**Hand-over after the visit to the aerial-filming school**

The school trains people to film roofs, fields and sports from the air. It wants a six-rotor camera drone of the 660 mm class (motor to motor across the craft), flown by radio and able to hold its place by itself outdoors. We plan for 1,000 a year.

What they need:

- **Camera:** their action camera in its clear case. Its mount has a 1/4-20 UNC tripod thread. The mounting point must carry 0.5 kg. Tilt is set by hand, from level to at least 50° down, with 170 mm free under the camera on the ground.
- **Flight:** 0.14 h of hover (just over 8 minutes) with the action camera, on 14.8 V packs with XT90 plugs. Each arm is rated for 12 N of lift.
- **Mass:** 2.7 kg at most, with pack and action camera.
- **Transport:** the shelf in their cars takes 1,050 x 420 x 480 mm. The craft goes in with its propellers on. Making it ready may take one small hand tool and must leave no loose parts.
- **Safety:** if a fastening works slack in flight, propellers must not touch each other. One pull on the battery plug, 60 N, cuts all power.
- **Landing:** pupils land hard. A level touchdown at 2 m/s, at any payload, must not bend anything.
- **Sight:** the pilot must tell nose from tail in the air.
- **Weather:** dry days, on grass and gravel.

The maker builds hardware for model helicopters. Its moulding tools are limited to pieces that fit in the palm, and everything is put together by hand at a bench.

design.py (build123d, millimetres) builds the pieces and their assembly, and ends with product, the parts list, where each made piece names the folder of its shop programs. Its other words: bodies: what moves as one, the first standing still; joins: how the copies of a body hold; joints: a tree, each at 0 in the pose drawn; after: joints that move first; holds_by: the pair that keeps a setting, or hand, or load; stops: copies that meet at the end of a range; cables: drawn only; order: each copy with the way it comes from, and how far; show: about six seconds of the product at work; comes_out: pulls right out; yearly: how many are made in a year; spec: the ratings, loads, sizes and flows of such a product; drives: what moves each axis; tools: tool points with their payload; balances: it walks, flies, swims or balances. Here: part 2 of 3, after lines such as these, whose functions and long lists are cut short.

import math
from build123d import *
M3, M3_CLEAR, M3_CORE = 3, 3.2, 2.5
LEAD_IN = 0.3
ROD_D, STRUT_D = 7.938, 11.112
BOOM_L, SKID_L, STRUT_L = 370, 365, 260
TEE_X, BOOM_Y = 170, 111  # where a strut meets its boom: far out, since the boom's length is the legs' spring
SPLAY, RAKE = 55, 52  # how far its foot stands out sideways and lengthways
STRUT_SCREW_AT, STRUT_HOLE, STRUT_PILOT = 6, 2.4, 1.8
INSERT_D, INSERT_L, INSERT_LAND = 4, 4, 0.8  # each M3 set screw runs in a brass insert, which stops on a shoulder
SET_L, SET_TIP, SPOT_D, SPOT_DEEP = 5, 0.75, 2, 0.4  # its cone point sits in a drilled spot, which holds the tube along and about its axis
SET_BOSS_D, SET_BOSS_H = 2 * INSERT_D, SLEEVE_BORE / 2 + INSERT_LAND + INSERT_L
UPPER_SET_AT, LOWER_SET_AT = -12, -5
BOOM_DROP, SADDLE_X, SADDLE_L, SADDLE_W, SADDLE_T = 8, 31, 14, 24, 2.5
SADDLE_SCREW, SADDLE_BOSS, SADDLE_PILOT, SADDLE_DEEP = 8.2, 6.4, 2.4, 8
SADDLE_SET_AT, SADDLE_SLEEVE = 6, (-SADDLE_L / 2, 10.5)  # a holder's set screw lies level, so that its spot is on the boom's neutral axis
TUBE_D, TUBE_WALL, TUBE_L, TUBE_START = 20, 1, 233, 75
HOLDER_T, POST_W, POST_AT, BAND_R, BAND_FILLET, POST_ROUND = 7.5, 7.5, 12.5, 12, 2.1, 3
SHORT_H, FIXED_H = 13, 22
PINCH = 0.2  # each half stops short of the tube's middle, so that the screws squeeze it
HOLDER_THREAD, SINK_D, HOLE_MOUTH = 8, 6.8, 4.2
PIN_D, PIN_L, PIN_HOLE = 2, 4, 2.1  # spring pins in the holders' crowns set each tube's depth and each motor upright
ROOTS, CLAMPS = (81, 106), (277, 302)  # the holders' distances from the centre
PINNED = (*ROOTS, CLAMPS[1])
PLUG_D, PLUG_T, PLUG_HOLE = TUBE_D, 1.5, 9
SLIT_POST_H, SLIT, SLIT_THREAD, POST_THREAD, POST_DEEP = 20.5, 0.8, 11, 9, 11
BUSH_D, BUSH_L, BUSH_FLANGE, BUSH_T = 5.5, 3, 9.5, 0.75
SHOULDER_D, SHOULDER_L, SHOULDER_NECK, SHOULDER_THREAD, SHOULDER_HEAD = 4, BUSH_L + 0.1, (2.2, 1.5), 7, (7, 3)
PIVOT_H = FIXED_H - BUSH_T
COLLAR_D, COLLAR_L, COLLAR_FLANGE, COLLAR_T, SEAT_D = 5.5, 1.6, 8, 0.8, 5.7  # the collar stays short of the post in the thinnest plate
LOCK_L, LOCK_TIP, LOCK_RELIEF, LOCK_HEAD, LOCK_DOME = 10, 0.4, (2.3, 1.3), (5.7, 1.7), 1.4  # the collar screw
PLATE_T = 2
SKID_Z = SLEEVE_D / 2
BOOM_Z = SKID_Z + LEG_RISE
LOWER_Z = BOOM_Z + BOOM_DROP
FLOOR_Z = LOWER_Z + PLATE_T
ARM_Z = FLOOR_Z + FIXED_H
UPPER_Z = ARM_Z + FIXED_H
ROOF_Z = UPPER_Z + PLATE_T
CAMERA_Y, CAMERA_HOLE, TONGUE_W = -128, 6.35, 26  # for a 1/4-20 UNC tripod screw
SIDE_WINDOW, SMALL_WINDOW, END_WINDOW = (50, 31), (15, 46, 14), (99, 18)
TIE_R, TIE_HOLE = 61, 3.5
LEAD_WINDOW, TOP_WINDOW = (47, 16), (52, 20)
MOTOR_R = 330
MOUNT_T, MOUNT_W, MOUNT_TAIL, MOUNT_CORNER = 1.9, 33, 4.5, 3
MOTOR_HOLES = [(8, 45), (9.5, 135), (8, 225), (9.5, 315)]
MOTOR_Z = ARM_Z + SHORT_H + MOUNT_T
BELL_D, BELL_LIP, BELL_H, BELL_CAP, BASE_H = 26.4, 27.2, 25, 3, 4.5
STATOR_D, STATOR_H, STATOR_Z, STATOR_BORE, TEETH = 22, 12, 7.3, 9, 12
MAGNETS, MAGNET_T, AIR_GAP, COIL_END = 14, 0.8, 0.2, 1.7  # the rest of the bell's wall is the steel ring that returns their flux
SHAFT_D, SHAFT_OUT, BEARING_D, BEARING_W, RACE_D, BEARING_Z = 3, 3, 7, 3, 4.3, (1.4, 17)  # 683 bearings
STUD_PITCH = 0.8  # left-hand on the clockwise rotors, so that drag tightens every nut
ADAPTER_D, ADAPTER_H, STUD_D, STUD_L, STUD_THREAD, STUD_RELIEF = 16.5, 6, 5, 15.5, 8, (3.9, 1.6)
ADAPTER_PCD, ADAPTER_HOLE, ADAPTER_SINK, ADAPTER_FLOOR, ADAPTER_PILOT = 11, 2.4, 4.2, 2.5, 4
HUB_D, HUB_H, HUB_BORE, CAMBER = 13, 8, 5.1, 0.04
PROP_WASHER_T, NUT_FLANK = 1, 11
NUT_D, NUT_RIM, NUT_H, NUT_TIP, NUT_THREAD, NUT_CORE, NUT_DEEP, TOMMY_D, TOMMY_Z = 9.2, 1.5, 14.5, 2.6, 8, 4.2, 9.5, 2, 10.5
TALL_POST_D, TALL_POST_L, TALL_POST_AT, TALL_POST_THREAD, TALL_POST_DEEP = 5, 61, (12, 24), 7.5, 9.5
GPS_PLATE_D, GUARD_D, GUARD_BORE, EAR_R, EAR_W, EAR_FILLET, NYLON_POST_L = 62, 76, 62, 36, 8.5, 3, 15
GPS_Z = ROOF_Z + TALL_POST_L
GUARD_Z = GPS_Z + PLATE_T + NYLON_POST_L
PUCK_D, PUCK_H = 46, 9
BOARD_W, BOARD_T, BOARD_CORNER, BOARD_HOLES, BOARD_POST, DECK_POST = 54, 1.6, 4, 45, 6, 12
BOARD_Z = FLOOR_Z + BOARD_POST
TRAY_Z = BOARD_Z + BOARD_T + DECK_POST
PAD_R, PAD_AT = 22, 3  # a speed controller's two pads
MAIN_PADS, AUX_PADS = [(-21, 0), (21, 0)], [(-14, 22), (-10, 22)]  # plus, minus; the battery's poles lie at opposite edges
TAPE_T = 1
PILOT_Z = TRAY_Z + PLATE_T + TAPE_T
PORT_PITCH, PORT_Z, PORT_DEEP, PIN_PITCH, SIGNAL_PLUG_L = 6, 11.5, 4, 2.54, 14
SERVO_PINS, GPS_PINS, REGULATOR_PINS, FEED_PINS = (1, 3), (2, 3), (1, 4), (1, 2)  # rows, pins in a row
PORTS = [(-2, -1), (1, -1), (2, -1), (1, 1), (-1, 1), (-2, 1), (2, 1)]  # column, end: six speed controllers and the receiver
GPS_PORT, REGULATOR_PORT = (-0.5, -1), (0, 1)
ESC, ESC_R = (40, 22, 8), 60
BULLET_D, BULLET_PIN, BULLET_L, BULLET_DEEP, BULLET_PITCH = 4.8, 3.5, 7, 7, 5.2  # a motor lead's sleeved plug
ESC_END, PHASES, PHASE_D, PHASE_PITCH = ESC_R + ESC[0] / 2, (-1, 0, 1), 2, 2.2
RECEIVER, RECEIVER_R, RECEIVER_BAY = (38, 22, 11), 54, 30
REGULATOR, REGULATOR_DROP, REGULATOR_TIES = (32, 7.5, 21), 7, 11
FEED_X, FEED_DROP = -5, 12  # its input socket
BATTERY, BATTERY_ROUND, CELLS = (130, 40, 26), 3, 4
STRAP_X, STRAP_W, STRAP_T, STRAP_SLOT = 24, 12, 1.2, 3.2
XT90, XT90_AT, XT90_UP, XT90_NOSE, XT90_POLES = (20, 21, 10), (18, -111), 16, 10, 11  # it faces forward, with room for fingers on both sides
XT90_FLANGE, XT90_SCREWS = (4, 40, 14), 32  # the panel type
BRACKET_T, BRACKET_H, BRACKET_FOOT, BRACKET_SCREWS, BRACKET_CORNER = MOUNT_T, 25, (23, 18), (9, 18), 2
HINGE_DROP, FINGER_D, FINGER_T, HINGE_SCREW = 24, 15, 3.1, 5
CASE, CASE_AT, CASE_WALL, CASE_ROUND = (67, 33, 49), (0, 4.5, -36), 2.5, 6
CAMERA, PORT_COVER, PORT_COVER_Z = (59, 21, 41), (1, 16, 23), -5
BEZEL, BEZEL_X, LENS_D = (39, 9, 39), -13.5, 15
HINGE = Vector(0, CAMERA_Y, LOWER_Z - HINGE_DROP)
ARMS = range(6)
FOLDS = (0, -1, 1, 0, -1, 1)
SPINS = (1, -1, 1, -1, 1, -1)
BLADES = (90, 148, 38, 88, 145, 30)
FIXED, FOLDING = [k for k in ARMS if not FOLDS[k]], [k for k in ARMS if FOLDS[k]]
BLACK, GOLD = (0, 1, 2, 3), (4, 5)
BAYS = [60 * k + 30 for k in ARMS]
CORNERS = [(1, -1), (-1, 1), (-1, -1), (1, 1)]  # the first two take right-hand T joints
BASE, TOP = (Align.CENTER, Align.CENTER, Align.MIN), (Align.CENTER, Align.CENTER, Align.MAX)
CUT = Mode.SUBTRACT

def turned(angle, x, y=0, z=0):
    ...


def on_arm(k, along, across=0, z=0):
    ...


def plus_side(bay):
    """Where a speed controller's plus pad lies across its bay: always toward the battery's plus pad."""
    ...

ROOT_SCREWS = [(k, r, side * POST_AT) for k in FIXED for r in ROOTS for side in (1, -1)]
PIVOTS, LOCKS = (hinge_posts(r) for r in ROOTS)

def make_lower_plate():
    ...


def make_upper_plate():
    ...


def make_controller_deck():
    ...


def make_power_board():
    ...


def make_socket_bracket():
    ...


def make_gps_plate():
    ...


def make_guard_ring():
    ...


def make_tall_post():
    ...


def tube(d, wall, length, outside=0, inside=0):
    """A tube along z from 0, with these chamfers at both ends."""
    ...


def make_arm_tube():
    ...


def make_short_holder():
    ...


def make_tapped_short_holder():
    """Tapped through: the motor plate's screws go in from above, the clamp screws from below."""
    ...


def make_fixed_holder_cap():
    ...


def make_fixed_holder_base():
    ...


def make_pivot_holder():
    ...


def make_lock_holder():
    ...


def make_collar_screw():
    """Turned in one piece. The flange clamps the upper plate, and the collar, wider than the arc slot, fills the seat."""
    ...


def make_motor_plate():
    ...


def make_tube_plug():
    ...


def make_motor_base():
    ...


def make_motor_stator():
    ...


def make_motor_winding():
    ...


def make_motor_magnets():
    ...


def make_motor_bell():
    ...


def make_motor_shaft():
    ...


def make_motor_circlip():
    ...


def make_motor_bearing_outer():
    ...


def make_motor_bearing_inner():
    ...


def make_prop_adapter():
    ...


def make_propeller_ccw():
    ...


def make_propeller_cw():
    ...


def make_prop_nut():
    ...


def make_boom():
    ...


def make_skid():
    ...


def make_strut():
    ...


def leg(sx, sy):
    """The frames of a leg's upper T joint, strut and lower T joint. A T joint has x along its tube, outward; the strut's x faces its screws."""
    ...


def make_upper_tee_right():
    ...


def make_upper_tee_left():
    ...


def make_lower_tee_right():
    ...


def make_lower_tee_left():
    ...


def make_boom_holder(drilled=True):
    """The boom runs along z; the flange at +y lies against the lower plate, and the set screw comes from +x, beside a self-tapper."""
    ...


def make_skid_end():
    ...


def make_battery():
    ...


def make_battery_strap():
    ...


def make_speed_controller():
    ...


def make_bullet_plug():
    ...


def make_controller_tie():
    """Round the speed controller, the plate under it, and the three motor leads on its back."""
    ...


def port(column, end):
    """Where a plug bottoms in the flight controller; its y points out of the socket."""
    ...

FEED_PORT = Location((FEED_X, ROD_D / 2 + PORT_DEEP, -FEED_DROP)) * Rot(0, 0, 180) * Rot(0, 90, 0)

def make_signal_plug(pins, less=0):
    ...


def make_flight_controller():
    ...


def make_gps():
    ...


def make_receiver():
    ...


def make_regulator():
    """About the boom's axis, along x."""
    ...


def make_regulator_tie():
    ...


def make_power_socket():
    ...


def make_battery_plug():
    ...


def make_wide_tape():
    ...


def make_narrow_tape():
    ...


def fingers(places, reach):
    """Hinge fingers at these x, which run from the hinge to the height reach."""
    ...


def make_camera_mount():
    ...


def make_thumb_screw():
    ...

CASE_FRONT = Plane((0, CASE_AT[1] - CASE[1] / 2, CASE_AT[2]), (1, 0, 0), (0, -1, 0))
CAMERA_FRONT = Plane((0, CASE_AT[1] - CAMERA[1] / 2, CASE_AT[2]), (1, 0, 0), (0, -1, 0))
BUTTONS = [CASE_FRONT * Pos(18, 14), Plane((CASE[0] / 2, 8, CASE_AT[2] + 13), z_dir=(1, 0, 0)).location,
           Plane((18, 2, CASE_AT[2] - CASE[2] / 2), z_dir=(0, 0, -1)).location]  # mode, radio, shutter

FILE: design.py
def make_camera_case():
    prongs = fingers((-FINGER_T, FINGER_T), CASE_AT[2] + CASE[2] / 2 - 1)
    with BuildPart() as case:
        with Locations(CASE_AT):
            Box(*CASE)
        fillet(case.edges().filter_by(Axis.Y), CASE_ROUND)
        fillet(case.faces().filter_by(Plane.XZ).edges(), CASE_WALL)
        with BuildSketch(CASE_FRONT.offset(7 - CASE[1])):  # the back door's rim
            RectangleRounded(CASE[0] + 2, CASE[2] + 1, CASE_ROUND + 1)
        extrude(amount=-3.5)
        with BuildSketch(CASE_FRONT):  # the lens port
            with Locations((BEZEL_X, 0)):
                RectangleRounded(BEZEL[0] - 5, BEZEL[2] - 5, 6)
        extrude(amount=BEZEL[1] - 5)
        with Locations(*BUTTONS):
            Cylinder(5.5, 3)
        add(prongs)
        with BuildSketch(CASE_FRONT.offset(-CASE_WALL)):
            RectangleRounded(CAMERA[0], CAMERA[2], 3)
        extrude(amount=(CASE_WALL - CASE[1] / 2 - CAMERA[1] / 2), mode=CUT)
        with Locations(CASE_FRONT * Pos(BEZEL_X, 0)):
            Cylinder(LENS_D / 2, 2 * BEZEL[1], mode=CUT)
        with Locations(Plane.YZ):
            Cylinder(HINGE_SCREW / 2 + 0.1, 4 * FINGER_T, mode=CUT)
    return case.part


def make_camera():
    cover = make_port_cover()
    with BuildPart() as body:
        with Locations(CASE_AT):
            Box(*CAMERA)
        fillet(body.edges().filter_by(Axis.Y), 3)
        with Locations(CAMERA_FRONT * Pos(18, 14)):
            Cylinder(4.5, 1, align=BASE)
        add(cover, mode=CUT)
    return body.part


def make_port_cover():
    """Lies flush in the camera's side."""
    with BuildPart() as cover:
        with BuildSketch(Plane((CAMERA[0] / 2, CASE_AT[1], CASE_AT[2] + PORT_COVER_Z), (0, 1, 0), (1, 0, 0))):
            RectangleRounded(*PORT_COVER[1:], 1.5)
        extrude(amount=-PORT_COVER[0])
    return cover.part


def make_camera_display():
    with BuildPart() as display:
        with BuildSketch(CAMERA_FRONT):
            with Locations((17, -1)):
                RectangleRounded(13, 16, 1)
        extrude(amount=0.6)
    return display.part


def make_camera_lens():
    with BuildPart() as lens:
        with Locations(CAMERA_FRONT * Pos(BEZEL_X, 0)):
            Cylinder(LENS_D / 2, (CASE[1] - CAMERA[1]) / 2 + BEZEL[1] - 1.5, align=BASE)
        fillet(lens.edges().group_by(Axis.Y)[0], 3)
    return lens.part


def make_lens_bezel():
    face = CASE_FRONT.offset(BEZEL[1])
    with BuildPart() as bezel:
        with BuildSketch(face):
            with Locations((BEZEL_X, 0)):
                RectangleRounded(BEZEL[0], BEZEL[2], 8)
        extrude(amount=-5)
        chamfer(bezel.faces().sort_by(Axis.Y)[0].edges(), 1)
        with Locations(face * Pos(BEZEL_X, 0)):
            Cylinder(LENS_D / 2, 5, align=TOP, mode=CUT)
            Cone(LENS_D / 2 + 1, LENS_D / 2 + 5, 2.5, align=TOP, mode=CUT)
            with PolarLocations(BEZEL[0] / 2 - 1.2, 4), GridLocations(0, 17, 1, 2):  # the screws' recesses
                Cylinder(2.2, 2, align=TOP, mode=CUT)
    return bezel.part


def make_bezel_screw():
    with BuildPart() as head:
        Cylinder(1.4, 1.2, align=BASE)
        chamfer(head.edges().group_by(Axis.Z)[-1], 0.4)
    return head.part


def make_case_latch():
    under = CASE_AT[2] - CASE[2] / 2
    with BuildPart() as latch:
        with Locations((BEZEL_X + 2, CASE_AT[1] - 0.5, under - 1)):
            Box(36, CASE[1] + 1, 4.5, align=TOP)
        fillet(latch.edges().filter_by(Axis.X), 2)
        with Locations((BEZEL_X + 2, CASE_AT[1] - 5, under)):
            Box(30, 14, 1, align=TOP)
        with Locations((BEZEL_X + 2, CASE_AT[1], under - 5.5)), GridLocations(13, 13, 2, 2):
            Box(9, 9, 1.5, align=BASE, mode=CUT)
    return latch.part


def make_case_button():
    with BuildPart() as button:
        with Locations((0, 0, 1.5)):
            Cylinder(4, 3, align=BASE)
        fillet(button.edges().group_by(Axis.Z)[-1], 0.8)
    return button.part


# ================================================================ Standard parts
def button_screw(d, length, head, height, key):
    with BuildPart() as screw:
        with BuildSketch(Plane.XZ):
            with BuildLine():
                Polyline((0.6 * key, height), (0, height), (0, -length), (0.38 * d, -length), (d / 2, 0.12 * d - length), (d / 2, 0), (head / 2, 0), (head / 2, 0.15 * height))
                RadiusArc((head / 2, 0.15 * height), (0.6 * key, height), -0.6 * head)
            make_face()
        revolve(axis=Axis.Z)
        with BuildSketch(Plane.XY.offset(height)):
            RegularPolygon(key / 2, 6, major_radius=False)
        extrude(amount=-0.6 * height, mode=CUT)
    return screw.part


def make_m3_screw(length):  # ISO 7380
    return button_screw(M3, length, 5.7, 1.65, 2)


def make_tripod_screw():  # 1/4-20 UNC x 3/8
    return button_screw(CAMERA_HOLE - 0.05, 9.5, 11.1, 3.4, 4)


def make_sunk_screw():  # ISO 10642 M3 x 30
    with BuildPart() as screw:
        Cylinder(M3 / 2, 30, align=TOP)
        Cone(M3 / 2, 3.36, 1.86, align=TOP)
        with BuildSketch():
            RegularPolygon(1, 6, major_radius=False)
        extrude(amount=-1.2, mode=CUT)
    return screw.part


def cap_screw(d, length, head, key):
    with BuildPart() as screw:
        Cylinder(d / 2, length, align=TOP)
        Cylinder(head / 2, d, align=BASE)
        chamfer(screw.edges().group_by(Axis.Z)[-1] + screw.edges().group_by(Axis.Z)[0], 0.1 * d)
        with BuildSketch(Plane.XY.offset(d)):
            RegularPolygon(key / 2, 6, major_radius=False)
        extrude(amount=-d / 2, mode=CUT)
    return screw.part


def make_adapter_screw():  # ISO 4762 M2 x 6
    return cap_screw(2, 6, 3.8, 1.5)


def make_clamp_screw():  # ISO 4762 M3 x 18
    return cap_screw(M3, 18, 5.5, 2.5)


def make_set_screw():  # ISO 4027 M3 x 5
    with BuildPart() as screw:
        Cylinder(M3 / 2, SET_L, align=TOP)
        chamfer(screw.edges().group_by(Axis.Z)[0], (M3 - SET_TIP) / 2)
        with BuildSketch():
            RegularPolygon(0.75, 6, major_radius=False)
        extrude(amount=-1.5, mode=CUT)
    return screw.part


def make_insert():  # heat-set, M3 x 4
    with BuildPart() as insert:
        Cylinder(INSERT_D / 2, INSERT_L, align=TOP)
        Cylinder(M3 / 2, INSERT_L, align=TOP, mode=CUT)
    return insert.part


def make_tapping_screw(d, length):
    with BuildPart() as screw:
        with BuildSketch(Plane.XZ):
            Polygon((0, -length), (0.1 * d, -length), (d / 2, 0.8 * d - length), (d / 2, 0), (0.95 * d, 0), (0.95 * d, 0.48 * d), (0.62 * d, 0.83 * d), (0, 0.83 * d), align=None)
        revolve(axis=Axis.Z)
        with Locations((0, 0, 0.83 * d)), PolarLocations(0, 2, 0, 180):
            Box(d, 0.2 * d, 0.4 * d, align=TOP, mode=CUT)
    return screw.part


def make_hexagon(length, stud=0):
    """An M3 nut or spacer, 5.5 across flats, with a stud below it if it has one."""
    with BuildPart() as part:
        with BuildSketch():
            RegularPolygon(5.5 / 2, 6, major_radius=False)
        extrude(amount=length)
        with BuildSketch(Plane.XZ):
            Polygon((0, 0), (2.75, 0), (3.35, 0.35), (3.35, length - 0.35), (2.75, length), (0, length), align=None)
        revolve(axis=Axis.Z, mode=Mode.INTERSECT)
        with Locations((0, 0, length)):
            Cylinder(M3 / 2, min(length - 0.6, 8) if stud else length, align=TOP, mode=CUT)
        if stud:
            Cylinder(M3 / 2, stud, align=TOP)
    return part.part


def make_lock_nut():  # ISO 10511 M3
    hexagon = make_hexagon(2.4)
    with BuildPart() as nut:
        add(hexagon)
        with Locations((0, 0, 2.4)):
            Cone(2.6, 2.2, 1.6, align=BASE)
        Cylinder(M3 / 2, 4, align=BASE, mode=CUT)
    return nut.part


def make_pivot_screw():
    (neck, neck_l), (head, head_h) = SHOULDER_NECK, SHOULDER_HEAD
    with BuildPart() as screw:
        Cylinder(M3 / 2, SHOULDER_THREAD, align=TOP)
        Cylinder(M3, neck_l, align=TOP, mode=CUT)
        Cylinder(neck / 2, neck_l, align=TOP)
        Cylinder(SHOULDER_D / 2, SHOULDER_L, align=BASE)
        with Locations((0, 0, SHOULDER_L)):
            Cylinder(head / 2, head_h, align=BASE)
        chamfer(screw.edges().group_by(Axis.Z)[-1] + screw.edges().group_by(Axis.Z)[0], LEAD_IN)
        with BuildSketch(Plane.XY.offset(SHOULDER_L + head_h)):
            RegularPolygon(1, 6, major_radius=False)
        extrude(amount=-head_h / 2, mode=CUT)
    return screw.part


def make_pivot_bush():  # its flange is the thrust washer
    with BuildPart() as bush:
        Cylinder(BUSH_D / 2, BUSH_L - BUSH_T, align=TOP)
        chamfer(bush.edges().group_by(Axis.Z)[0], LEAD_IN)
        Cylinder(BUSH_FLANGE / 2, BUSH_T, align=BASE)
        Cylinder(SHOULDER_D / 2 + 0.025, 2 * BUSH_L, mode=CUT)
    return bush.part


def make_tube_pin():  # ISO 8752 2 x 4
    blank = tube(PIN_D, 0.4, PIN_L, 0.2)
    with BuildPart() as pin:
        add(blank)
        Box(PIN_D, 0.24, PIN_L, align=(Align.MIN, Align.CENTER, Align.MIN), mode=CUT)
    return pin.part


def make_prop_washer():  # ISO 7089 M5
    return tube(10, 2.35, PROP_WASHER_T)


# ================================================================ Places
FLIP, ALONG = Rot(180, 0, 0), Rot(0, 90, 0)
MOTORS = [on_arm(k, MOTOR_R, 0, MOTOR_Z) for k in ARMS]
ROTORS = [MOTORS[k] * Rot(0, 0, BLADES[k] - 60 * k) for k in ARMS]
PROP_Z = BELL_H + ADAPTER_H
CLAMP_SCREWS = [(k, r, side * POST_AT) for k in ARMS for r in CLAMPS for side in (1, -1)]
STACK = [(sx * BOARD_HOLES / 2, sy * BOARD_HOLES / 2) for sx, sy in CORNERS]
TALL_POSTS = [(sx * TALL_POST_AT[0], sy * TALL_POST_AT[1]) for sx, sy in CORNERS]
EARS = [tuple(turned(90 * i, EAR_R))[:2] for i in range(4)]
LEGS = [leg(*corner) for corner in CORNERS]
HANDS = (1, 1, -1, -1)
SADDLES = [Plane((sx * SADDLE_X, sy * BOOM_Y, BOOM_Z), (0, sy, 0), (sy, 0, 0)) for sx, sy in CORNERS]
SET_TOP = ROD_D / 2 + SET_L - (SPOT_D - SET_TIP) / 2
SET_SCREWS = [Plane(frames[i].from_local_coords((at, 0, hand * SET_TOP)), z_dir=frames[i].z_dir * hand)
              for i, at in ((0, UPPER_SET_AT), (2, LOWER_SET_AT)) for frames, hand in zip(LEGS, HANDS)]
SET_SCREWS += [Plane(s.from_local_coords((SET_TOP, 0, SADDLE_SET_AT)), z_dir=s.x_dir) for s in SADDLES]
STRUT_SCREWS = [Plane(strut.from_local_coords((STRUT_D / 2, 0, z)), z_dir=strut.x_dir) for _, strut, _ in LEGS for z in (STRUT_SCREW_AT, STRUT_L - STRUT_SCREW_AT)]
BRACKET_AT = Location((*XT90_AT, FLOOR_Z), (0, 0, 90))
POWER_PLUG = BRACKET_AT * Pos(0, 0, XT90_UP)
BULLETS = [Plane(turned(bay, ESC_END, -BULLET_PITCH * lane, FLOOR_Z + ESC[2] / 2), z_dir=turned(bay, 1)).location for bay in BAYS for lane in PHASES]
RECEIVER_AT = Location(turned(RECEIVER_BAY, RECEIVER_R, 0, UPPER_Z - TAPE_T), (0, 0, RECEIVER_BAY))
CAMERA_AT = Location(HINGE)


def holder_at(k, along, up):
    """A holder half above (1) or below (-1) the tube; its +x post stands on the side that the arm folds to."""
    way = FOLDS[k] or 1
    return Plane(turned(60 * k, along, 0, ARM_Z), turned(60 * k, 0, way), turned(60 * k, way * up)).location


def on_plates(posts, reach):
    """Above and below each post, this far from the arm's axis, with z pointing away from it."""
    return [on_arm(*at, ARM_Z) * turn * Pos(0, 0, reach) for at in posts for turn in (Rot(0, 0, 0), FLIP)]


if __name__ == "__main__":
    arm_tube, short_holder, tapped_holder, motor_plate, tube_plug = make_arm_tube(), make_short_holder(), make_tapped_short_holder(), make_motor_plate(), make_tube_plug()
    fixed_cap, fixed_base, pivot_holder, lock_holder = make_fixed_holder_cap(), make_fixed_holder_base(), make_pivot_holder(), make_lock_holder()
    pivot_bush, pivot_screw, collar_screw, tube_pin, bullet_plug = make_pivot_bush(), make_pivot_screw(), make_collar_screw(), make_tube_pin(), make_bullet_plug()
    base, stator, winding, magnets, bell = make_motor_base(), make_motor_stator(), make_motor_winding(), make_motor_magnets(), make_motor_bell()
    shaft, circlip, outer_ring, inner_ring = make_motor_shaft(), make_motor_circlip(), make_motor_bearing_outer(), make_motor_bearing_inner()
    adapter, ccw, cw, prop_washer, prop_nut = make_prop_adapter(), make_propeller_ccw(), make_propeller_cw(), make_prop_washer(), make_prop_nut()
    boom, skid, strut, saddle, skid_end = make_boom(), make_skid(), make_strut(), make_boom_holder(), make_skid_end()
    upper_right, upper_left, lower_right, lower_left = make_upper_tee_right(), make_upper_tee_left(), make_lower_tee_right(), make_lower_tee_left()
    m3x6, m3x8, m3x10, m3x30 = (make_m3_screw(length) for length in (6, 8, 10, 30))
    sunk_screw, adapter_screw, clamp_screw = make_sunk_screw(), make_adapter_screw(), make_clamp_screw()
    insert, set_screw, strut_screw, saddle_screw = make_insert(), make_set_screw(), make_tapping_screw(2.2, 9.5), make_tapping_screw(2.9, 9.5)
    lock_nut, nut, tall_post = make_lock_nut(), make_hexagon(2.4), make_tall_post()
    board_post, deck_post, nylon_post = make_hexagon(BOARD_POST, 6), make_hexagon(DECK_POST), make_hexagon(NYLON_POST_L, 6)
    esc, esc_tie, regulator_tie, strap, servo_plug = make_speed_controller(), make_controller_tie(), make_regulator_tie(), make_battery_strap(), make_signal_plug(SERVO_PINS)
    wide_tape, narrow_tape, button, bezel_screw = make_wide_tape(), make_narrow_tape(), make_case_button(), make_bezel_screw()
    bezel_face = CAMERA_AT * CASE_FRONT.offset(BEZEL[1] - 2).location * Pos(BEZEL_X, 0)
    assembly = Compound(children=[
        Pos(0, 0, LOWER_Z) * make_lower_plate(),  # Lower plate-1
        Pos(0, 0, UPPER_Z) * make_upper_plate(),  # Upper plate-1
        *[holder_at(k, r, -1) * fixed_base for k in FIXED for r in ROOTS],  # Fixed holder base
        *[holder_at(k, r, 1) * fixed_cap for k in FIXED for r in ROOTS],  # Fixed holder cap
        *[on_arm(*at, LOWER_Z) * FLIP * m3x8 for at in ROOT_SCREWS],  # Lower root screw
        *[on_arm(*at, ROOF_Z) * m3x30 for at in ROOT_SCREWS],  # Upper root screw
        *[holder_at(k, ROOTS[0], 1) * pivot_holder for k in FOLDING],  # Pivot holder
        *[holder_at(k, ROOTS[1], 1) * lock_holder for k in FOLDING],  # Lock holder
        *[on_arm(k, r, FOLDS[k] * POST_AT, ARM_Z + SLIT_POST_H - (SINK_D - 6.72) / 2) * sunk_screw for k in FOLDING for r in ROOTS],  # Swivel clamp screw
        *[at * FLIP * pivot_bush for at in on_plates(PIVOTS, FIXED_H)],  # Pivot bush
        *[at * pivot_screw for at in on_plates(PIVOTS, PIVOT_H)],  # Pivot screw
        *[on_arm(*at, ROOF_Z) * collar_screw for at in LOCKS],  # Collar screw
        *[on_arm(*at, LOWER_Z) * FLIP * m3x10 for at in LOCKS],  # Lock screw
        *[on_arm(k, TUBE_START, 0, ARM_Z) * ALONG * arm_tube for k in BLACK],  # Black arm tube
        *[on_arm(k, TUBE_START, 0, ARM_Z) * ALONG * arm_tube for k in GOLD],  # Gold arm tube
        *[on_arm(k, r, 0, ARM_Z + TUBE_D / 2 - TUBE_WALL) * tube_pin for k in ARMS for r in PINNED],  # Tube pin
        *[on_arm(k, r, 0, ARM_Z) * Rot(0, way, 0) * tube_plug for k in ARMS for r, way in ((TUBE_START, -90), (TUBE_START + TUBE_L, 90))],  # Tube plug
        *[holder_at(k, r, 1) * tapped_holder for k in ARMS for r in CLAMPS],  # Tapped short holder
        *[holder_at(k, r, -1) * short_holder for k in ARMS for r in CLAMPS],  # Short holder
        *[m * Pos(0, 0, -MOUNT_T) * motor_plate for m in MOTORS],  # Motor plate
        *[on_arm(*at, MOTOR_Z) * m3x8 for at in CLAMP_SCREWS],  # Motor plate screw
        *[on_arm(*at, ARM_Z - SHORT_H) * FLIP * clamp_screw for at in CLAMP_SCREWS],  # Clamp screw
        *[m * Pos(turned(angle, r, 0, -MOUNT_T)) * FLIP * m3x6 for m in MOTORS for r, angle in MOTOR_HOLES],  # Motor screw
        *[m * base for m in MOTORS],  # Motor base
        *[m * stator for m in MOTORS],  # Motor stator
        *[m * winding for m in MOTORS],  # Motor winding
        *[m * Pos(0, 0, z) * outer_ring for m in MOTORS for z in BEARING_Z],  # Motor bearing outer ring
        *[r * Pos(0, 0, z) * inner_ring for r in ROTORS for z in BEARING_Z],  # Motor bearing inner ring
        *[r * bell for r in ROTORS],  # Motor bell
        *[r * magnets for r in ROTORS],  # Motor magnets
        *[r * shaft for r in ROTORS],  # Motor shaft
        *[r * circlip for r in ROTORS],  # Motor circlip
        *[r * Pos(0, 0, BELL_H) * adapter for r in ROTORS[0::2]],  # Propeller adapter right-hand
        *[r * Pos(0, 0, BELL_H) * adapter for r in ROTORS[1::2]],  # Propeller adapter left-hand
        *[r * Pos(turned(120 * i, ADAPTER_PCD / 2, 0, BELL_H + ADAPTER_FLOOR)) * adapter_screw for r in ROTORS for i in range(3)],  # Adapter screw
        *[r * Pos(0, 0, PROP_Z) * ccw for r in ROTORS[0::2]],  # Propeller CCW
        *[r * Pos(0, 0, PROP_Z) * cw for r in ROTORS[1::2]],  # Propeller CW
        *[r * Pos(0, 0, PROP_Z + HUB_H) * prop_washer for r in ROTORS],  # Propeller washer
        *[r * Pos(0, 0, PROP_Z + HUB_H + PROP_WASHER_T) * prop_nut for r in ROTORS[0::2]],  # Propeller nut right-hand
        *[r * Pos(0, 0, PROP_Z + HUB_H + PROP_WASHER_T) * prop_nut for r in ROTORS[1::2]],  # Propeller nut left-hand
        *[s.location * saddle for s in SADDLES],  # Boom holder
        *[Pos(s.origin.X, s.origin.Y + y, FLOOR_Z) * saddle_screw for s in SADDLES for y in (SADDLE_SCREW, -SADDLE_SCREW)],  # Boom holder screw
        *[Rot(0, 0, turn) * Pos(-BOOM_L / 2, -BOOM_Y, BOOM_Z) * ALONG * boom for turn in (0, 180)],  # Boom
        *[frames[0].location * upper_right for frames in LEGS[:2]],  # Upper T joint right
        *[frames[0].location * upper_left for frames in LEGS[2:]],  # Upper T joint left
        *[frames[1].location * strut for frames in LEGS],  # Strut
        *[frames[2].location * lower_right for frames in LEGS[:2]],  # Lower T joint right
        *[frames[2].location * lower_left for frames in LEGS[2:]],  # Lower T joint left
        *[p.location * strut_screw for p in STRUT_SCREWS],  # Strut screw
        *[p.offset(SET_BOSS_H - SET_TOP).location * insert for p in SET_SCREWS],  # Brass insert
        *[p.location * set_screw for p in SET_SCREWS],  # Set screw
        *[Rot(0, 0, turn) * Pos(TEE_X + SPLAY, SKID_L / 2, SKID_Z) * Rot(90, 0, 0) * skid for turn in (0, 180)],  # Skid
        *[Pos(sx * (TEE_X + SPLAY), sy * SKID_L / 2, SKID_Z) * Rot(-90 * sy, 0, 0) * skid_end for sx, sy in CORNERS],  # Skid end
        *[Pos(*at, ROOF_Z) * tall_post for at in TALL_POSTS],  # Tall post
        *[Pos(*at, UPPER_Z) * FLIP * m3x8 for at in TALL_POSTS],  # Post screw
        *[Pos(*at, GPS_Z + PLATE_T) * m3x8 for at in TALL_POSTS],  # Post screw
        Pos(0, 0, GPS_Z) * make_gps_plate(),  # GPS plate-1
        *[Pos(*at, GPS_Z + PLATE_T) * nylon_post for at in EARS],  # Nylon post
        *[Pos(*at, GPS_Z) * FLIP * nut for at in EARS],  # Nylon nut
        Pos(0, 0, GUARD_Z) * make_guard_ring(),  # Guard ring-1
        *[Pos(*at, GUARD_Z + PLATE_T) * m3x8 for at in EARS],  # Nylon screw
        Pos(0, 0, GPS_Z + PLATE_T) * wide_tape,  # Wide tape-1
        Pos(0, 0, GPS_Z + PLATE_T + TAPE_T) * make_gps(),  # GPS module-1
        *[Pos(*at, BOARD_Z) * FLIP * board_post for at in STACK],  # Board post
        *[Pos(*at, LOWER_Z) * FLIP * m3x6 for at in STACK],  # Board screw
        Pos(0, 0, BOARD_Z) * make_power_board(),  # Power board-1
        *[Pos(*at, BOARD_Z + BOARD_T) * deck_post for at in STACK],  # Deck post
        Pos(0, 0, TRAY_Z) * make_controller_deck(),  # Controller deck-1
        *[Pos(*at, TRAY_Z + PLATE_T) * m3x6 for at in STACK],  # Deck screw
        Pos(0, 0, TRAY_Z + PLATE_T) * wide_tape,  # Wide tape-2
        Pos(0, 0, PILOT_Z) * make_flight_controller(),  # Flight controller-1
        *[Pos(0, 0, PILOT_Z) * port(*p) * servo_plug for p in PORTS],  # Signal plug
        Pos(0, 0, PILOT_Z) * port(*GPS_PORT) * make_signal_plug(GPS_PINS),  # GPS plug-1
        Pos(0, 0, PILOT_Z) * port(*REGULATOR_PORT) * make_signal_plug(REGULATOR_PINS),  # Regulator plug-1
        *[Rot(0, 0, bay) * Pos(ESC_R, 0, FLOOR_Z) * esc for bay in BAYS],  # Speed controller
        *[Rot(0, 0, bay) * Pos(TIE_R, 0, FLOOR_Z) * esc_tie for bay in BAYS],  # Controller tie
        *[at * bullet_plug for at in BULLETS],  # Bullet plug
        RECEIVER_AT * narrow_tape,  # Narrow tape-1
        RECEIVER_AT * make_receiver(),  # Receiver-1
        Pos(0, BOOM_Y, BOOM_Z) * make_regulator(),  # Regulator-1
        *[Pos(x, BOOM_Y, BOOM_Z) * regulator_tie for x in (REGULATOR_TIES, -REGULATOR_TIES)],  # Regulator tie
        Pos(0, BOOM_Y, BOOM_Z) * FEED_PORT * make_signal_plug(FEED_PINS),  # Feed plug-1
        BRACKET_AT * make_socket_bracket(),  # Socket bracket-1
        *[BRACKET_AT * Pos(x, 0, -PLATE_T) * FLIP * m3x10 for x in BRACKET_SCREWS],  # Bracket screw
        *[BRACKET_AT * Pos(x, 0, BRACKET_T) * lock_nut for x in BRACKET_SCREWS],  # Bracket nut
        *[POWER_PLUG * Pos(0, side * XT90_SCREWS / 2) * Rot(0, -90, 0) * m3x6 for side in (1, -1)],  # Socket screw
        POWER_PLUG * make_power_socket(),  # Power socket-1
        POWER_PLUG * make_battery_plug(),  # Battery plug-1
        Pos(0, 0, ROOF_Z) * make_battery(),  # Battery-1
        *[Pos(x, 0, ROOF_Z) * strap for x in (STRAP_X, -STRAP_X)],  # Battery strap
        CAMERA_AT * make_camera_mount(),  # Camera mount-1
        Pos(0, CAMERA_Y, FLOOR_Z) * make_tripod_screw(),  # Tripod screw-1
        CAMERA_AT * Pos(2.5 * FINGER_T, 0, 0) * ALONG * make_thumb_screw(),  # Thumb screw-1
        CAMERA_AT * make_camera_case(),  # Camera case-1
        CAMERA_AT * make_camera(),  # Camera-1
        CAMERA_AT * make_camera_display(),  # Camera display-1
        CAMERA_AT * make_port_cover(),  # Port cover-1
        CAMERA_AT * make_camera_lens(),  # Camera lens-1
        CAMERA_AT * make_lens_bezel(),  # Lens bezel-1
        *[bezel_face * Pos(turned(90 * i, BEZEL[0] / 2 - 1.5, y)) * bezel_screw for i in range(4) for y in (8.5, -8.5)],  # Bezel screw
        CAMERA_AT * make_case_latch(),  # Case latch-1
        *[CAMERA_AT * at * button for at in BUTTONS],  # Case button
    ])


# ================================================================ Product
def share(name, index, each=1):
    """The index-th run of copies of a piece."""
    return [f"{name}-{index * each + i + 1}" for i in range(each)]


def every(name, count):
    return share(name, 0, count)


def arm_tube_of(k):
    return f"Black arm tube-{BLACK.index(k) + 1}" if k in BLACK else f"Gold arm tube-{GOLD.index(k) + 1}"


def propeller_of(k):
    return f"Propeller {'CCW' if SPINS[k] > 0 else 'CW'}-{k // 2 + 1}"


def handed(name, k):
    return f"{name} {'right' if SPINS[k] > 0 else 'left'}-hand-{k // 2 + 1}"


def root_holders(k):
    if FOLDS[k]:
        return [*share("Pivot holder", FOLDING.index(k)), *share("Lock holder", FOLDING.index(k))]
    return [*share("Fixed holder cap", FIXED.index(k), 2), *share("Fixed holder base", FIXED.index(k), 2)]


def short_halves(k):
    return [*share("Tapped short holder", k, 2), *share("Short holder", k, 2)]


def pair(name, k):
    """The two copies at a folding arm."""
    return share(name, FOLDING.index(k), 2)


def locks(k):
    """A folding arm's two locks: each one's name, the way that it unscrews, and its screw."""
    return [(f"{level} lock {k + 1}", way, f"{screw}-{FOLDING.index(k) + 1}") for level, way, screw in (("upper", 1, "Collar screw"), ("lower", -1, "Lock screw"))]


def stator_of(k):
    return [*share("Motor base", k), *share("Motor stator", k), *share("Motor winding", k), *share("Motor bearing outer ring", k, 2)]


def bell_of(k):
    return [*share("Motor bell", k), *share("Motor magnets", k), *share("Motor shaft", k), *share("Motor circlip", k), *share("Motor bearing inner ring", k, 2)]


def arm_body(k):
    return f"arm {k + 1}" if FOLDS[k] else "frame"


def folding_arm(k):
    return [arm_tube_of(k), *root_holders(k), *pair("Swivel clamp screw", k), *pair("Pivot screw", k), *share("Tube pin", k, 3), *share("Tube plug", k, 2),
            *short_halves(k), *share("Motor plate", k), *share("Motor plate screw", k, 4), *share("Clamp screw", k, 4), *share("Motor screw", k, 4), *stator_of(k)]


def rotor(k):
    return [*bell_of(k), handed("Propeller adapter", k), *share("Adapter screw", k, 3), propeller_of(k), *share("Propeller washer", k), handed("Propeller nut", k)]


def stowed(k):
    """The rotor's turn that lays its blades along its arm."""
    return (SPINS[k] * (60 * k - BLADES[k])) % 180


def tee(level, i):
    return f"{level} T joint {'right' if HANDS[i] > 0 else 'left'}-{i % 2 + 1}"


def thread(male, d, pitch, start, end):
    return {"male": male, "d": d, "pitch": pitch, "from": list(start), "to": list(end)}


def made(folder, material, finish, **more):
    return {"folder": folder, "material": material, "finish": finish, **more}


def bought(name, material, finish, grams, **more):
    return {"bought": name, "material": material, "finish": finish, "grams": grams, **more}


def black(name):
    return {"bought": name, "finish": "blackened steel"}


def holder_threads(height):
    return [thread(False, M3, 0.5, (x, y, 0), (x, y + way * HOLDER_THREAD, 0)) for x in (POST_AT, -POST_AT) for y, way in ((PINCH, 1), (height, -1))]


def swivel_threads(height):
    return [thread(False, M3, 0.5, (POST_AT, -SLIT_THREAD, 0), (POST_AT, -SLIT / 2, 0)),
            *[thread(False, M3, 0.5, (-POST_AT, side * height, 0), (-POST_AT, side * (height - POST_THREAD), 0)) for side in (1, -1)]]


def spacer_threads(length, stud=0):
    deep = min(length - 0.6, 8) if stud else length
    return [thread(False, M3, 0.5, (0, 0, length), (0, 0, length - deep))] + [thread(True, M3, 0.5, (0, 0, 0), (0, 0, -stud))] * bool(stud)


SHEATHS = {"red": "#d0202a", "blue": "#1f74d0", "black": "#1a1a1c", "orange": "#e8761e", "grey": "#b4b6b8"}


def lead(d, colour, corners, body="frame"):
    """A lead along straight runs through these corners, bent round each at more than three diameters."""
    points = [Vector(c) for c in corners]
    ways = [(b - a).normalized() for a, b in zip(points, points[1:])]
    through = [(points[0], ways[0])]
    for point, before, after in zip(points[1:], ways, ways[1:]):
        back = 3.6 * d * math.tan(math.radians(before.get_angle(after)) / 2)
        through += [(point - before * back, before), (point + after * back, after)] if back > 0.05 else [(point, after)]
    through.append((points[-1], ways[-1]))
    return {"d": d, "finish": f"{SHEATHS[colour]} plastic", "through": [[body, list(point), list(way)] for point, way in through]}


SLACK_LOOPS = {0: [(39, 20), (39, 0), (49, 0)], 1: [(39, 20), (39, -1), (42.5, -5.5)], -1: [(34.5, 19.5), (32, 4), (44, 11)]}  # along and across the arm, by the way that it folds

def motor_lead(k, lane, colour):
    """From a bullet plug back over its speed controller and under the tie, round a slack loop into the arm's mouth, through the tube and up to the winding.
    The three lie one above another in the loop. On a folding arm it swings out to the pivot's side, which the slit post never reaches.
    An anticlockwise rotor's two outer leads change places at the speed controller."""
    socket = -SPINS[k] * lane
    bay, arm, side, wide, at_motor = BAYS[k], 60 * k, PHASE_PITCH * socket, BULLET_PITCH * socket, PHASE_PITCH * lane
    tail, low, tied, loop = ESC_END + BULLET_L, ESC[2] / 2, ESC[2] + PHASE_PITCH / 2, 7.3
    back = [(tail, wide, low), (tail + loop, wide, low), (tail + loop, wide, low + 2 * loop), (ESC_END + 2, wide, low + 2 * loop), (TIE_R + 7, side, tied), (TIE_R - 5, side, tied)]
    (along, across), *slack = SLACK_LOOPS[FOLDS[k]]
    hub = [*[turned(bay, r, -y, FLOOR_Z + z) for r, y, z in back], turned(arm, along + side, across - side, ARM_Z - 6 + side), *[turned(arm, *at, ARM_Z + side) for at in slack]]
    out = [turned(arm, TUBE_START - PLUG_T - 1, 0, ARM_Z + side), turned(arm, ROOTS[1], 0, ARM_Z + side), turned(arm, MOTOR_R / 2, at_motor, ARM_Z + side),
           turned(arm, CLAMPS[0], at_motor, ARM_Z), turned(arm, MOTOR_R - 13, at_motor, ARM_Z), turned(arm, MOTOR_R - 13, at_motor, MOTOR_Z - MOUNT_T),
           turned(arm, MOTOR_R - 9, at_motor, MOTOR_Z + STATOR_Z - COIL_END)]
    held, carried = lead(PHASE_D, colour, hub), lead(PHASE_D, colour, out, arm_body(k))
    return {**held, "through": held["through"] + carried["through"]}


def supply_lead(bay, side, colour):
    top = BOARD_Z + BOARD_T + 1.4
    return lead(2.6, colour, [turned(bay, ESC_R - ESC[0] / 2, side, FLOOR_Z + 6), turned(bay, 34, side, top), turned(bay, PAD_R, side, top - 0.1)])


def plug_tail(place, reach=0):
    return (Pos(0, 0, PILOT_Z) * port(*place) * Pos(0, SIGNAL_PLUG_L + reach, 0)).position


def signal_lead(place, bay, side):
    down = turned(bay, 33.5, side, FLOOR_Z + 4)
    bend = plug_tail(place, 6)
    over = [Vector(math.copysign(22, down.X), bend.Y, ARM_Z + 5), Vector(down.X, down.Y, ARM_Z + 5)] if bay % 180 != 90 else []
    return lead(1.2, "orange", [plug_tail(place), bend, *over, down, turned(bay, ESC_R - ESC[0] / 2, side, FLOOR_Z + 4)])


def regulator_lead(d, colour, x, y, onward):
    low = BOOM_Z - FEED_DROP
    return lead(d, colour, [(x, y, low), (x, END_WINDOW[0], low), (x, END_WINDOW[0], onward[0][2]), *onward])


PLUG_Z, PAD_Z = FLOOR_Z + XT90_UP, BOARD_Z + BOARD_T
PLUG_END, PACK_END, SOCKET_END = XT90_AT[1] + 4 - XT90[0], -BATTERY[0] / 2, XT90_AT[1] + XT90[0]
POLE_X = [XT90_AT[0] + side * XT90_POLES / 2 for side in (-1, 1)]  # plus, minus
PLUG_LOOPS = [[(x + 19, PLUG_END - 14.5, PLUG_Z + 21), (x, PLUG_END - 14.5, PLUG_Z), (x, PLUG_END, PLUG_Z)] for x in POLE_X]
MAIN_Z, FEED_END = PAD_Z + 7.5, BOOM_Y + ROD_D / 2 + PORT_DEEP - SIGNAL_PLUG_L
RECEIVER_Z = UPPER_Z - TAPE_T - RECEIVER[2] / 2
AERIAL = RECEIVER_R + RECEIVER[0] / 2

# Supply rails
#   14.8 V: the 4S 3300 mAh 35 C battery (115 A), by 12 AWG leads and the XT90 plug to the power board; 19 A in hover, 70 A at full thrust.
#     Six 30 A speed controllers hang on the board, each behind a 20 A fuse, by 16 AWG leads. Each drives one motor (11.6 A at full thrust,
#     14 A peak) by three 18 AWG phase leads inside its arm; their bullet plugs go into its outer end, in the open bay beside the arm.
#     Outputs A, B, C take blue, black, red on the clockwise rotors 2, 4 and 6, and red, black, blue on the anticlockwise rotors 1, 3 and 5.
#     The regulator is fed from the board behind a 3 A fuse, by the two-pin feed plug.
#   5 V, 3 A: the regulator, to the flight controller by a four-pin plug (5 V, ground, battery voltage, status lamp). The flight controller supplies
#     the GPS and compass module by a six-pin plug (5 V, ground, TX, RX, SDA, SCL) and the receiver by a three-pin plug (5 V, ground, serial
#     channels), and sends each speed controller its pulse and ground by a three-pin plug.
#     the flight controller warns and lands on low voltage, and the speed controllers cut off below that.
#   The motors have no brakes or encoders. A stick command disarms them, and pulling the battery plug cuts all power. The camera has its own cell.
CABLES = [
    *[motor_lead(k, lane, colour) for k in ARMS for lane, colour in zip(PHASES, ("blue", "black", "red"))],
    *[supply_lead(bay, pole * plus_side(bay), colour) for bay in BAYS for pole, colour in ((1, "red"), (-1, "black"))],
    *[signal_lead(place, *way) for place, way in zip(PORTS, ((210, -7), (270, 7), (330, 7), (30, -7), (90, 7), (150, 7)))],
    lead(4, "red", [(PACK_END, 2, ROOF_Z + 16), (-81, 2, ROOF_Z + 16), (-81, -28, ROOF_Z + 16), (-22, -28, ROOF_Z + 16), (POLE_X[0] + 4, -80, ROOF_Z + 10), *PLUG_LOOPS[0]]),
    lead(4, "black", [(PACK_END, 2, ROOF_Z + 6), (-81, 2, ROOF_Z + 6), (-81, -28, ROOF_Z + 6), (-24, -28, ROOF_Z + 6), (-10, -56, ROOF_Z + 4),
                      (POLE_X[1] + 3, -84, ROOF_Z + 4), *PLUG_LOOPS[1]]),
    lead(4, "red", [(POLE_X[0], SOCKET_END, PLUG_Z), (POLE_X[0], -60, PLUG_Z - 1), (11, -22, MAIN_Z), (-12, -8, MAIN_Z), (*MAIN_PADS[0], PAD_Z + 2)]),
    lead(4, "black", [(POLE_X[1], SOCKET_END, PLUG_Z), (POLE_X[1], -87, PLUG_Z), (17, -74, PLUG_Z - 1), (16, -14, MAIN_Z), (*MAIN_PADS[1], PAD_Z + 2)]),
    *[regulator_lead(1.6, colour, x, FEED_END, [(x - 12, END_WINDOW[0], FLOOR_Z + up), (x - 12, 36, FLOOR_Z + up), (*pad, PAD_Z + 0.8)])
      for x, up, pad, colour in zip((FEED_X - PIN_PITCH / 2, FEED_X + PIN_PITCH / 2), (13, 15), AUX_PADS, ("red", "black"))],
    regulator_lead(2, "black", 0, BOOM_Y + ROD_D / 2, [tuple(plug_tail(REGULATOR_PORT))]),
    lead(1.2, "orange", [plug_tail(PORTS[-1]), plug_tail(PORTS[-1], 9), turned(RECEIVER_BAY, 44, 21, RECEIVER_Z - 2), turned(RECEIVER_BAY, 44, RECEIVER[1] / 2, RECEIVER_Z - 2)]),
    lead(2.5, "black", [plug_tail(GPS_PORT), (-3, -LEAD_WINDOW[0], PILOT_Z + PORT_Z), (-3, -LEAD_WINDOW[0], ROOF_Z + 8), turned(246, 38, 0, GPS_Z + 7), turned(246, PUCK_D / 2, 0, GPS_Z + 7)]),
    *[lead(0.8, "grey", [turned(RECEIVER_BAY, AERIAL, side, RECEIVER_Z), turned(RECEIVER_BAY, AERIAL + 8, side, RECEIVER_Z), (98 + side, 28, LOWER_Z), tip])
      for side, tip in ((-5, (106, 24, LOWER_Z - 46)), (-2, (126, 22, LOWER_Z - 28)))],
]

UP, DOWN = [0, 0, 1], [0, 0, -1]


def put(copies, way=None, travel=30):
    return {"put": list(copies), **({"from": list(way), "travel": travel} if way else {})}


def arm_steps(k):
    """The upper holders are screwed to the motor plate first; the pins then set the tube."""
    holders, pins, plugs, inward = short_halves(k), share("Tube pin", k, 3), share("Tube plug", k, 2), turned(60 * k, -1)
    swivel = [put(root_holders(k)[1:], inward, 45), put(root_holders(k)[:1], inward), put(pins[:2], UP, 15), put(pair("Swivel clamp screw", k), UP, 40)] if FOLDS[k] else []
    return {"group": f"arm {k + 1}", "steps": [
        put(share("Motor plate", k)), put(stator_of(k) + bell_of(k), UP), put(share("Motor screw", k, 4), DOWN),
        put([handed("Propeller adapter", k)], UP), put(share("Adapter screw", k, 3), UP), put(holders[:1], DOWN),
        {"group": f"pinned holder {k + 1}", "steps": [put(holders[1:2]), put(pins[2:], UP, 10)]}, put([f"@pinned holder {k + 1}"], DOWN),
        put(share("Motor plate screw", k, 4), UP), put([arm_tube_of(k)], DOWN), put(holders[2:], DOWN), put(share("Clamp screw", k, 4), DOWN),
        *swivel, put(plugs[:1], inward), put(plugs[1:], -inward, 45)]}


def swivel_steps(level):
    """The pivot screws and the locks above (0) or below (1)."""
    way = (UP, DOWN)[level]
    return [put([pair("Pivot screw", k)[level] for k in FOLDING], way), put([locks(k)[level][-1] for k in FOLDING], way)]


def insert_steps(i):
    """A moulding gets its brass insert before it is fitted."""
    return {"group": INSERT_SEATS[i], "steps": [put([INSERT_SEATS[i]]), put(share("Brass insert", i), SET_SCREWS[i].z_dir, 10)]}


def leg_steps(i):
    strut = LEGS[i][1]
    return {"group": f"leg {i + 1}", "steps": [
        put(share("Strut", i)), insert_steps(i), put([f"@{tee('Upper', i)}"], -strut.z_dir), insert_steps(i + 4), put([f"@{tee('Lower', i)}"], strut.z_dir),
        put(share("Strut screw", i, 2), strut.x_dir)]}


INSERT_SEATS = [*[tee(level, i) for level in ("Upper", "Lower") for i in range(4)], *every("Boom holder", 4)]
CAMERA_PARTS = ["Camera case-1", "Camera-1", "Camera display-1", "Port cover-1", "Camera lens-1", "Lens bezel-1", "Case latch-1", *every("Bezel screw", 8), *every("Case button", 3)]
ORDER = [
    put(["Lower plate-1"]),
    put([pair("Pivot bush", k)[1] for k in FOLDING], UP),
    put(every("Fixed holder base", 4), UP), put(every("Lower root screw", 8), DOWN),
    *[step for i in range(8, 12) for step in (insert_steps(i), put([f"@{INSERT_SEATS[i]}"], DOWN))], put(every("Boom holder screw", 8), UP),
    put(["Socket bracket-1"], UP), put(every("Bracket screw", 2), DOWN), put(every("Bracket nut", 2), UP),
    put(every("Board post", 4), UP), put(every("Board screw", 4), DOWN),
    # Board, speed controllers, power socket and feed plug come as one harness, soldered on the bench.
    put(["Power board-1", *every("Speed controller", 6)], UP), put(every("Deck post", 4), UP),
    {"put": ["Power socket-1"], "path": [[0, 4, 0], [0, 0, 30]]}, put(every("Socket screw", 2), (0, -1, 0)),
    put(["Controller deck-1"], UP), put(every("Deck screw", 4), UP), put(["Wide tape-2"], UP), put(["Flight controller-1"], UP),
    *[put([f"Signal plug-{i + 1}" for i, p in enumerate(PORTS[:-1]) if p[1] == end], (0, end, 0), 12) for end in (-1, 1)],
    *[step for k in ARMS for step in (arm_steps(k), put([f"@arm {k + 1}"], UP, 60))], *swivel_steps(1),
    *[put(share("Bullet plug", k, 3), turned(BAYS[k], 1), 10) for k in ARMS], {"put": every("Controller tie", 6), "in_place": "tied"},
    put(every("Fixed holder cap", 4), UP), put([pin for k in FIXED for pin in share("Tube pin", k, 3)[:2]], UP, 15),
    {"group": "roof", "steps": [
        put(["Upper plate-1"]), put([pair("Pivot bush", k)[0] for k in FOLDING], DOWN),
        put(every("Tall post", 4), UP), put(share("Post screw", 0, 4), DOWN), put(["Narrow tape-1"], DOWN), put(["Receiver-1"], DOWN),
        {"group": "guard", "steps": [put(["GPS plate-1"]), put(every("Nylon post", 4), UP), put(every("Nylon nut", 4), DOWN)]},
        put(["@guard"], UP), put(share("Post screw", 1, 4), UP), put(["Wide tape-1"], UP), put(["GPS module-1"], UP), put(["Guard ring-1"], UP), put(every("Nylon screw", 4), UP)]},
    put(["@roof"], UP, 60), put(every("Upper root screw", 8), UP, 40), *swivel_steps(0),
    put(["GPS plug-1"], (0, -1, 0), 12), put([f"Signal plug-{len(PORTS)}"], (0, 1, 0), 12),
    put(every("Boom", 2), (1, 0, 0), BOOM_L), *[put([f"Set screw-{i + 1}"], SET_SCREWS[i].z_dir, 15) for i in range(8, 12)],
    put(["Regulator-1"], DOWN), {"put": every("Regulator tie", 2), "in_place": "tied"}, put(["Feed plug-1"], (0, -1, 0), 12), put(["Regulator plug-1"], (0, 1, 0), 12),
    *[step for i, (sx, _) in enumerate(CORNERS) for step in (leg_steps(i), put([f"@leg {i + 1}"], (sx, 0, 0), 60))],
    *[put([f"Set screw-{i + 1}"], SET_SCREWS[i].z_dir, 15) for i in range(4)],
    put(every("Skid", 2), (0, -1, 0), SKID_L + 10),
    *[put([f"Set screw-{i + 1}"], SET_SCREWS[i].z_dir, 15) for i in range(4, 8)],
    *[put([f"Skid end-{i + 1}" for i, c in enumerate(CORNERS) if c[1] == sy], (0, sy, 0)) for sy in (-1, 1)],
    put(["Camera mount-1"], DOWN), put(["Tripod screw-1"], UP), put(CAMERA_PARTS, DOWN), put(["Thumb screw-1"], (1, 0, 0)),
    {"put": ["Battery-1"], "path": [[0, 0, 5], [BATTERY[0] + 20, 0, 0]]}, {"put": every("Battery strap", 2), "in_place": "tied"},
    put(["Battery plug-1"], (0, -1, 0), 40),
    put([propeller_of(k) for k in ARMS], UP), put(every("Propeller washer", 6), UP), put([handed("Propeller nut", k) for k in ARMS], UP),
]

LAMINATE, BOOM_ALLOY, SHEET = "FR4", "aluminium 7075-T6", "aluminium 5052-H32"  # FR4 is glass-epoxy laminate
ALLOY, TUBING, NYLON, ANODISED = "aluminium 6061-T6", "aluminium 6063-T6", "PA6-GF30", "black anodised"
SCREW_STEEL = "alloy steel 42CrMo4"  # bar quenched and tempered as sold
MOTOR = "brushless outrunner motor 2212, 650 KV, 14.8 V, 14 A, 12 slots and 14 poles of N35SH"
ACTION_CAMERA = "action camera with its own cell, in a clear case with two-finger hinge"
TAPE = "double-sided foam tape 1 mm"
HUB_PLATES, LOCK_NAMES = ("Upper plate-1", "Lower plate-1"), [name for k in FOLDING for name, *_ in locks(k)]
STUD = [thread(True, STUD_D, STUD_PITCH, (0, 0, ADAPTER_H + STUD_L), (0, 0, ADAPTER_H + STUD_L - STUD_THREAD))]
STUD_NUT = [thread(False, STUD_D, STUD_PITCH, (0, 0, 0), (0, 0, NUT_THREAD))]

product = {
    "name": "Hexacopter camera drone, 660 mm",
    "yearly": 1000,
    "pieces": {
        "Lower plate": made("lower_plate", LAMINATE, "black plastic"),
        "Upper plate": made("upper_plate", LAMINATE, "black plastic"),
        "Controller deck": made("controller_deck", LAMINATE, "black plastic"),
        "GPS plate": made("gps_plate", LAMINATE, "black plastic"),
        "Guard ring": made("guard_ring", LAMINATE, "black plastic"),
        "Power board": made("power_board", "FR4", "blue plastic"),
        "Tall post": made("tall_post", ALLOY, ANODISED, threads=[thread(False, M3, 0.5, (0, 0, z), (0, 0, abs(z - TALL_POST_THREAD))) for z in (0, TALL_POST_L)]),
        "Black arm tube": made("arm_tube", TUBING, ANODISED),
        "Gold arm tube": made("arm_tube", TUBING, "gold anodised"),
        "Fixed holder base": made("fixed_holder_base", ALLOY, ANODISED, threads=holder_threads(FIXED_H)),
        "Fixed holder cap": made("fixed_holder_cap", ALLOY, ANODISED),
        "Pivot holder": made("pivot_holder", ALLOY, ANODISED, threads=swivel_threads(PIVOT_H)),
        "Lock holder": made("lock_holder", ALLOY, ANODISED, threads=swivel_threads(FIXED_H)),
        "Collar screw": made("collar_screw", SCREW_STEEL, "blackened steel", threads=[thread(True, M3, 0.5, (0, 0, -COLLAR_L - LOCK_RELIEF[1]), (0, 0, -LOCK_L))]),
        "Short holder": made("short_holder", ALLOY, ANODISED),
        "Tapped short holder": made("tapped_short_holder", ALLOY, ANODISED, threads=[thread(False, M3, 0.5, (x, SHORT_H, 0), (x, PINCH, 0)) for x in (POST_AT, -POST_AT)]),
        "Motor plate": made("motor_plate", SHEET, ANODISED),
        "Socket bracket": made("socket_bracket", SHEET, ANODISED),
        "Tube plug": made("tube_plug", "TPE", "black plastic"),
        "Propeller adapter right-hand": made("prop_adapter_right", ALLOY, ANODISED, threads=STUD),
        "Propeller adapter left-hand": made("prop_adapter_left", ALLOY, ANODISED, threads=STUD),
        "Propeller nut right-hand": made("prop_nut_right", ALLOY, ANODISED, threads=STUD_NUT),
        "Propeller nut left-hand": made("prop_nut_left", ALLOY, ANODISED, threads=STUD_NUT),
        "Boom": made("boom", BOOM_ALLOY, ANODISED),
        "Skid": made("skid", ALLOY, ANODISED),
        "Strut": made("strut", ALLOY, ANODISED),
        "Boom holder": made("boom_holder", NYLON, "black plastic"),
        "Upper T joint right": made("upper_tee_right", NYLON, "black plastic"),
        "Upper T joint left": made("upper_tee_left", NYLON, "black plastic"),
        "Lower T joint right": made("lower_tee_right", NYLON, "black plastic"),
        "Lower T joint left": made("lower_tee_left", NYLON, "black plastic"),
        "Skid end": made("skid_end", "TPE", "#e0242a plastic"),
        "Motor base": bought(MOTOR, "aluminium", ANODISED, 5.7, threads=[thread(False, M3, 0.5, turned(angle, r), turned(angle, r, 0, BASE_H)) for r, angle in MOTOR_HOLES]),
        "Motor stator": bought(MOTOR, "electrical steel", "steel", 15.5),
        "Motor winding": bought(MOTOR, "copper", "copper", 9),
        "Motor bearing outer ring": bought(MOTOR, "bearing steel", "steel", 0.3),
        "Motor bearing inner ring": bought(MOTOR, "bearing steel", "steel", 0.1),
        "Motor bell": bought(MOTOR, "aluminium and steel", ANODISED, 16.5,
                             threads=[thread(False, 2, 0.4, turned(120 * i, ADAPTER_PCD / 2, 0, BELL_H), turned(120 * i, ADAPTER_PCD / 2, 0, BELL_H - BELL_CAP - 0.6)) for i in range(3)]),
        "Motor magnets": bought(MOTOR, "neodymium", "nickel", 4.8),
        "Motor shaft": bought(MOTOR, "hardened steel", "steel", 1.5),
        "Motor circlip": bought(MOTOR, "spring steel", "steel", 0.1),
        "Propeller CCW": bought("multirotor propeller 11 x 4.7 inch, rated 9500 rpm, anticlockwise, 5 mm bore, balanced", NYLON, "#38383b plastic", 13),
        "Propeller CW": bought("multirotor propeller 11 x 4.7 inch, rated 9500 rpm, clockwise, 5 mm bore, balanced", NYLON, "#38383b plastic", 13),
        "Speed controller": bought("brushless speed controller 30 A, 2 to 4 cells, with low-voltage cut-off and three bullet sockets, sleeved",
                                   "circuit board in shrink sleeve", "#1f74d0 plastic", 27),
        "Bullet plug": bought("sleeved 3.5 mm bullet plug, 40 A", "brass", "black plastic", 0.6),
        "Flight controller": bought("multirotor flight controller 5 V with gyros, accelerometers and barometer", "ABS", "#d8641e plastic", 27),
        "Signal plug": bought("keyed three-pin servo plug, 2.54 mm, 3 A", "PA6", "black plastic", 0.5),
        "GPS plug": bought("keyed six-pin plug, two rows at 2.54 mm, 3 A", "PA6", "black plastic", 1),
        "Regulator plug": bought("keyed four-pin plug, 2.54 mm, 3 A", "PA6", "black plastic", 0.7),
        "Feed plug": bought("keyed two-pin plug, 2.54 mm, 3 A", "PA6", "red plastic", 0.4),
        "GPS module": bought("GPS and compass module 5 V", "ABS", "white plastic", 27),
        "Receiver": bought("eight-channel 2.4 GHz radio receiver 5 V with two wire aerials", "ABS", "black plastic", 10),
        "Regulator": bought("voltage regulator 7 to 26 V in, 5 V 3 A out, with battery voltage sensing and status LED", "ABS", "black plastic", 18),
        "Power socket": bought("XT90E panel socket with two M3 nuts, 90 A, 120 A peak", "PA6", "#e08a1e plastic", 11,
                               threads=[thread(False, M3, 0.5, (BRACKET_T, y, 0), (BRACKET_T + XT90_FLANGE[0], y, 0)) for y in (XT90_SCREWS / 2, -XT90_SCREWS / 2)]),
        "Battery plug": bought("XT90 plug, 90 A, 120 A peak", "PA6", "#e08a1e plastic", 7),
        "Battery": bought("lithium polymer battery pack 4S 14.8 V 3.3 Ah 35 C", "lithium polymer cells", "#c9cbce plastic", 350),
        "Battery strap": bought("hook-and-loop battery strap 12 x 200", "fabric", "#7f9ccb fabric", 2),
        "Controller tie": bought("nylon zip tie 2.5 x 120", "PA6", "black plastic", 0.3),
        "Regulator tie": bought("nylon zip tie 2.5 x 120", "PA6", "black plastic", 0.3),
        "Wide tape": bought(f"{TAPE}, 28 x 28", "foam", "grey foam", 0.3),
        "Narrow tape": bought(f"{TAPE}, 16 x 18", "foam", "grey foam", 0.1),
        "Camera mount": bought("three-finger action camera tripod mount, 1/4-20", "PC", "black plastic", 12,
                               threads=[thread(False, CAMERA_HOLE, 1.27, (0, 0, HINGE_DROP), (0, 0, HINGE_DROP - 10)),
                                        thread(False, HINGE_SCREW, 0.8, (-2.5 * FINGER_T, 0, 0), (-2.5 * FINGER_T - 5, 0, 0))]),
        "Thumb screw": bought("action camera thumb screw M5 x 20", "stainless steel and PC", "black plastic", 9, threads=[thread(True, HINGE_SCREW, 0.8, (0, 0, -8), (0, 0, -20))]),
        "Camera case": bought(ACTION_CAMERA, "PC", "clear", 62),
        "Camera": bought(ACTION_CAMERA, "ABS", "#c4c6c8 plastic", 68),
        "Camera display": bought(ACTION_CAMERA, "glass", "#55665a plastic", 1),
        "Port cover": bought(ACTION_CAMERA, "ABS", "#3a3c40 plastic", 0.4),
        "Camera lens": bought(ACTION_CAMERA, "glass", "#15121f plastic", 7),
        "Lens bezel": bought(ACTION_CAMERA, "PC", "#2c3032 plastic", 8),
        "Bezel screw": bought(ACTION_CAMERA, "stainless steel", "steel", 0.05),
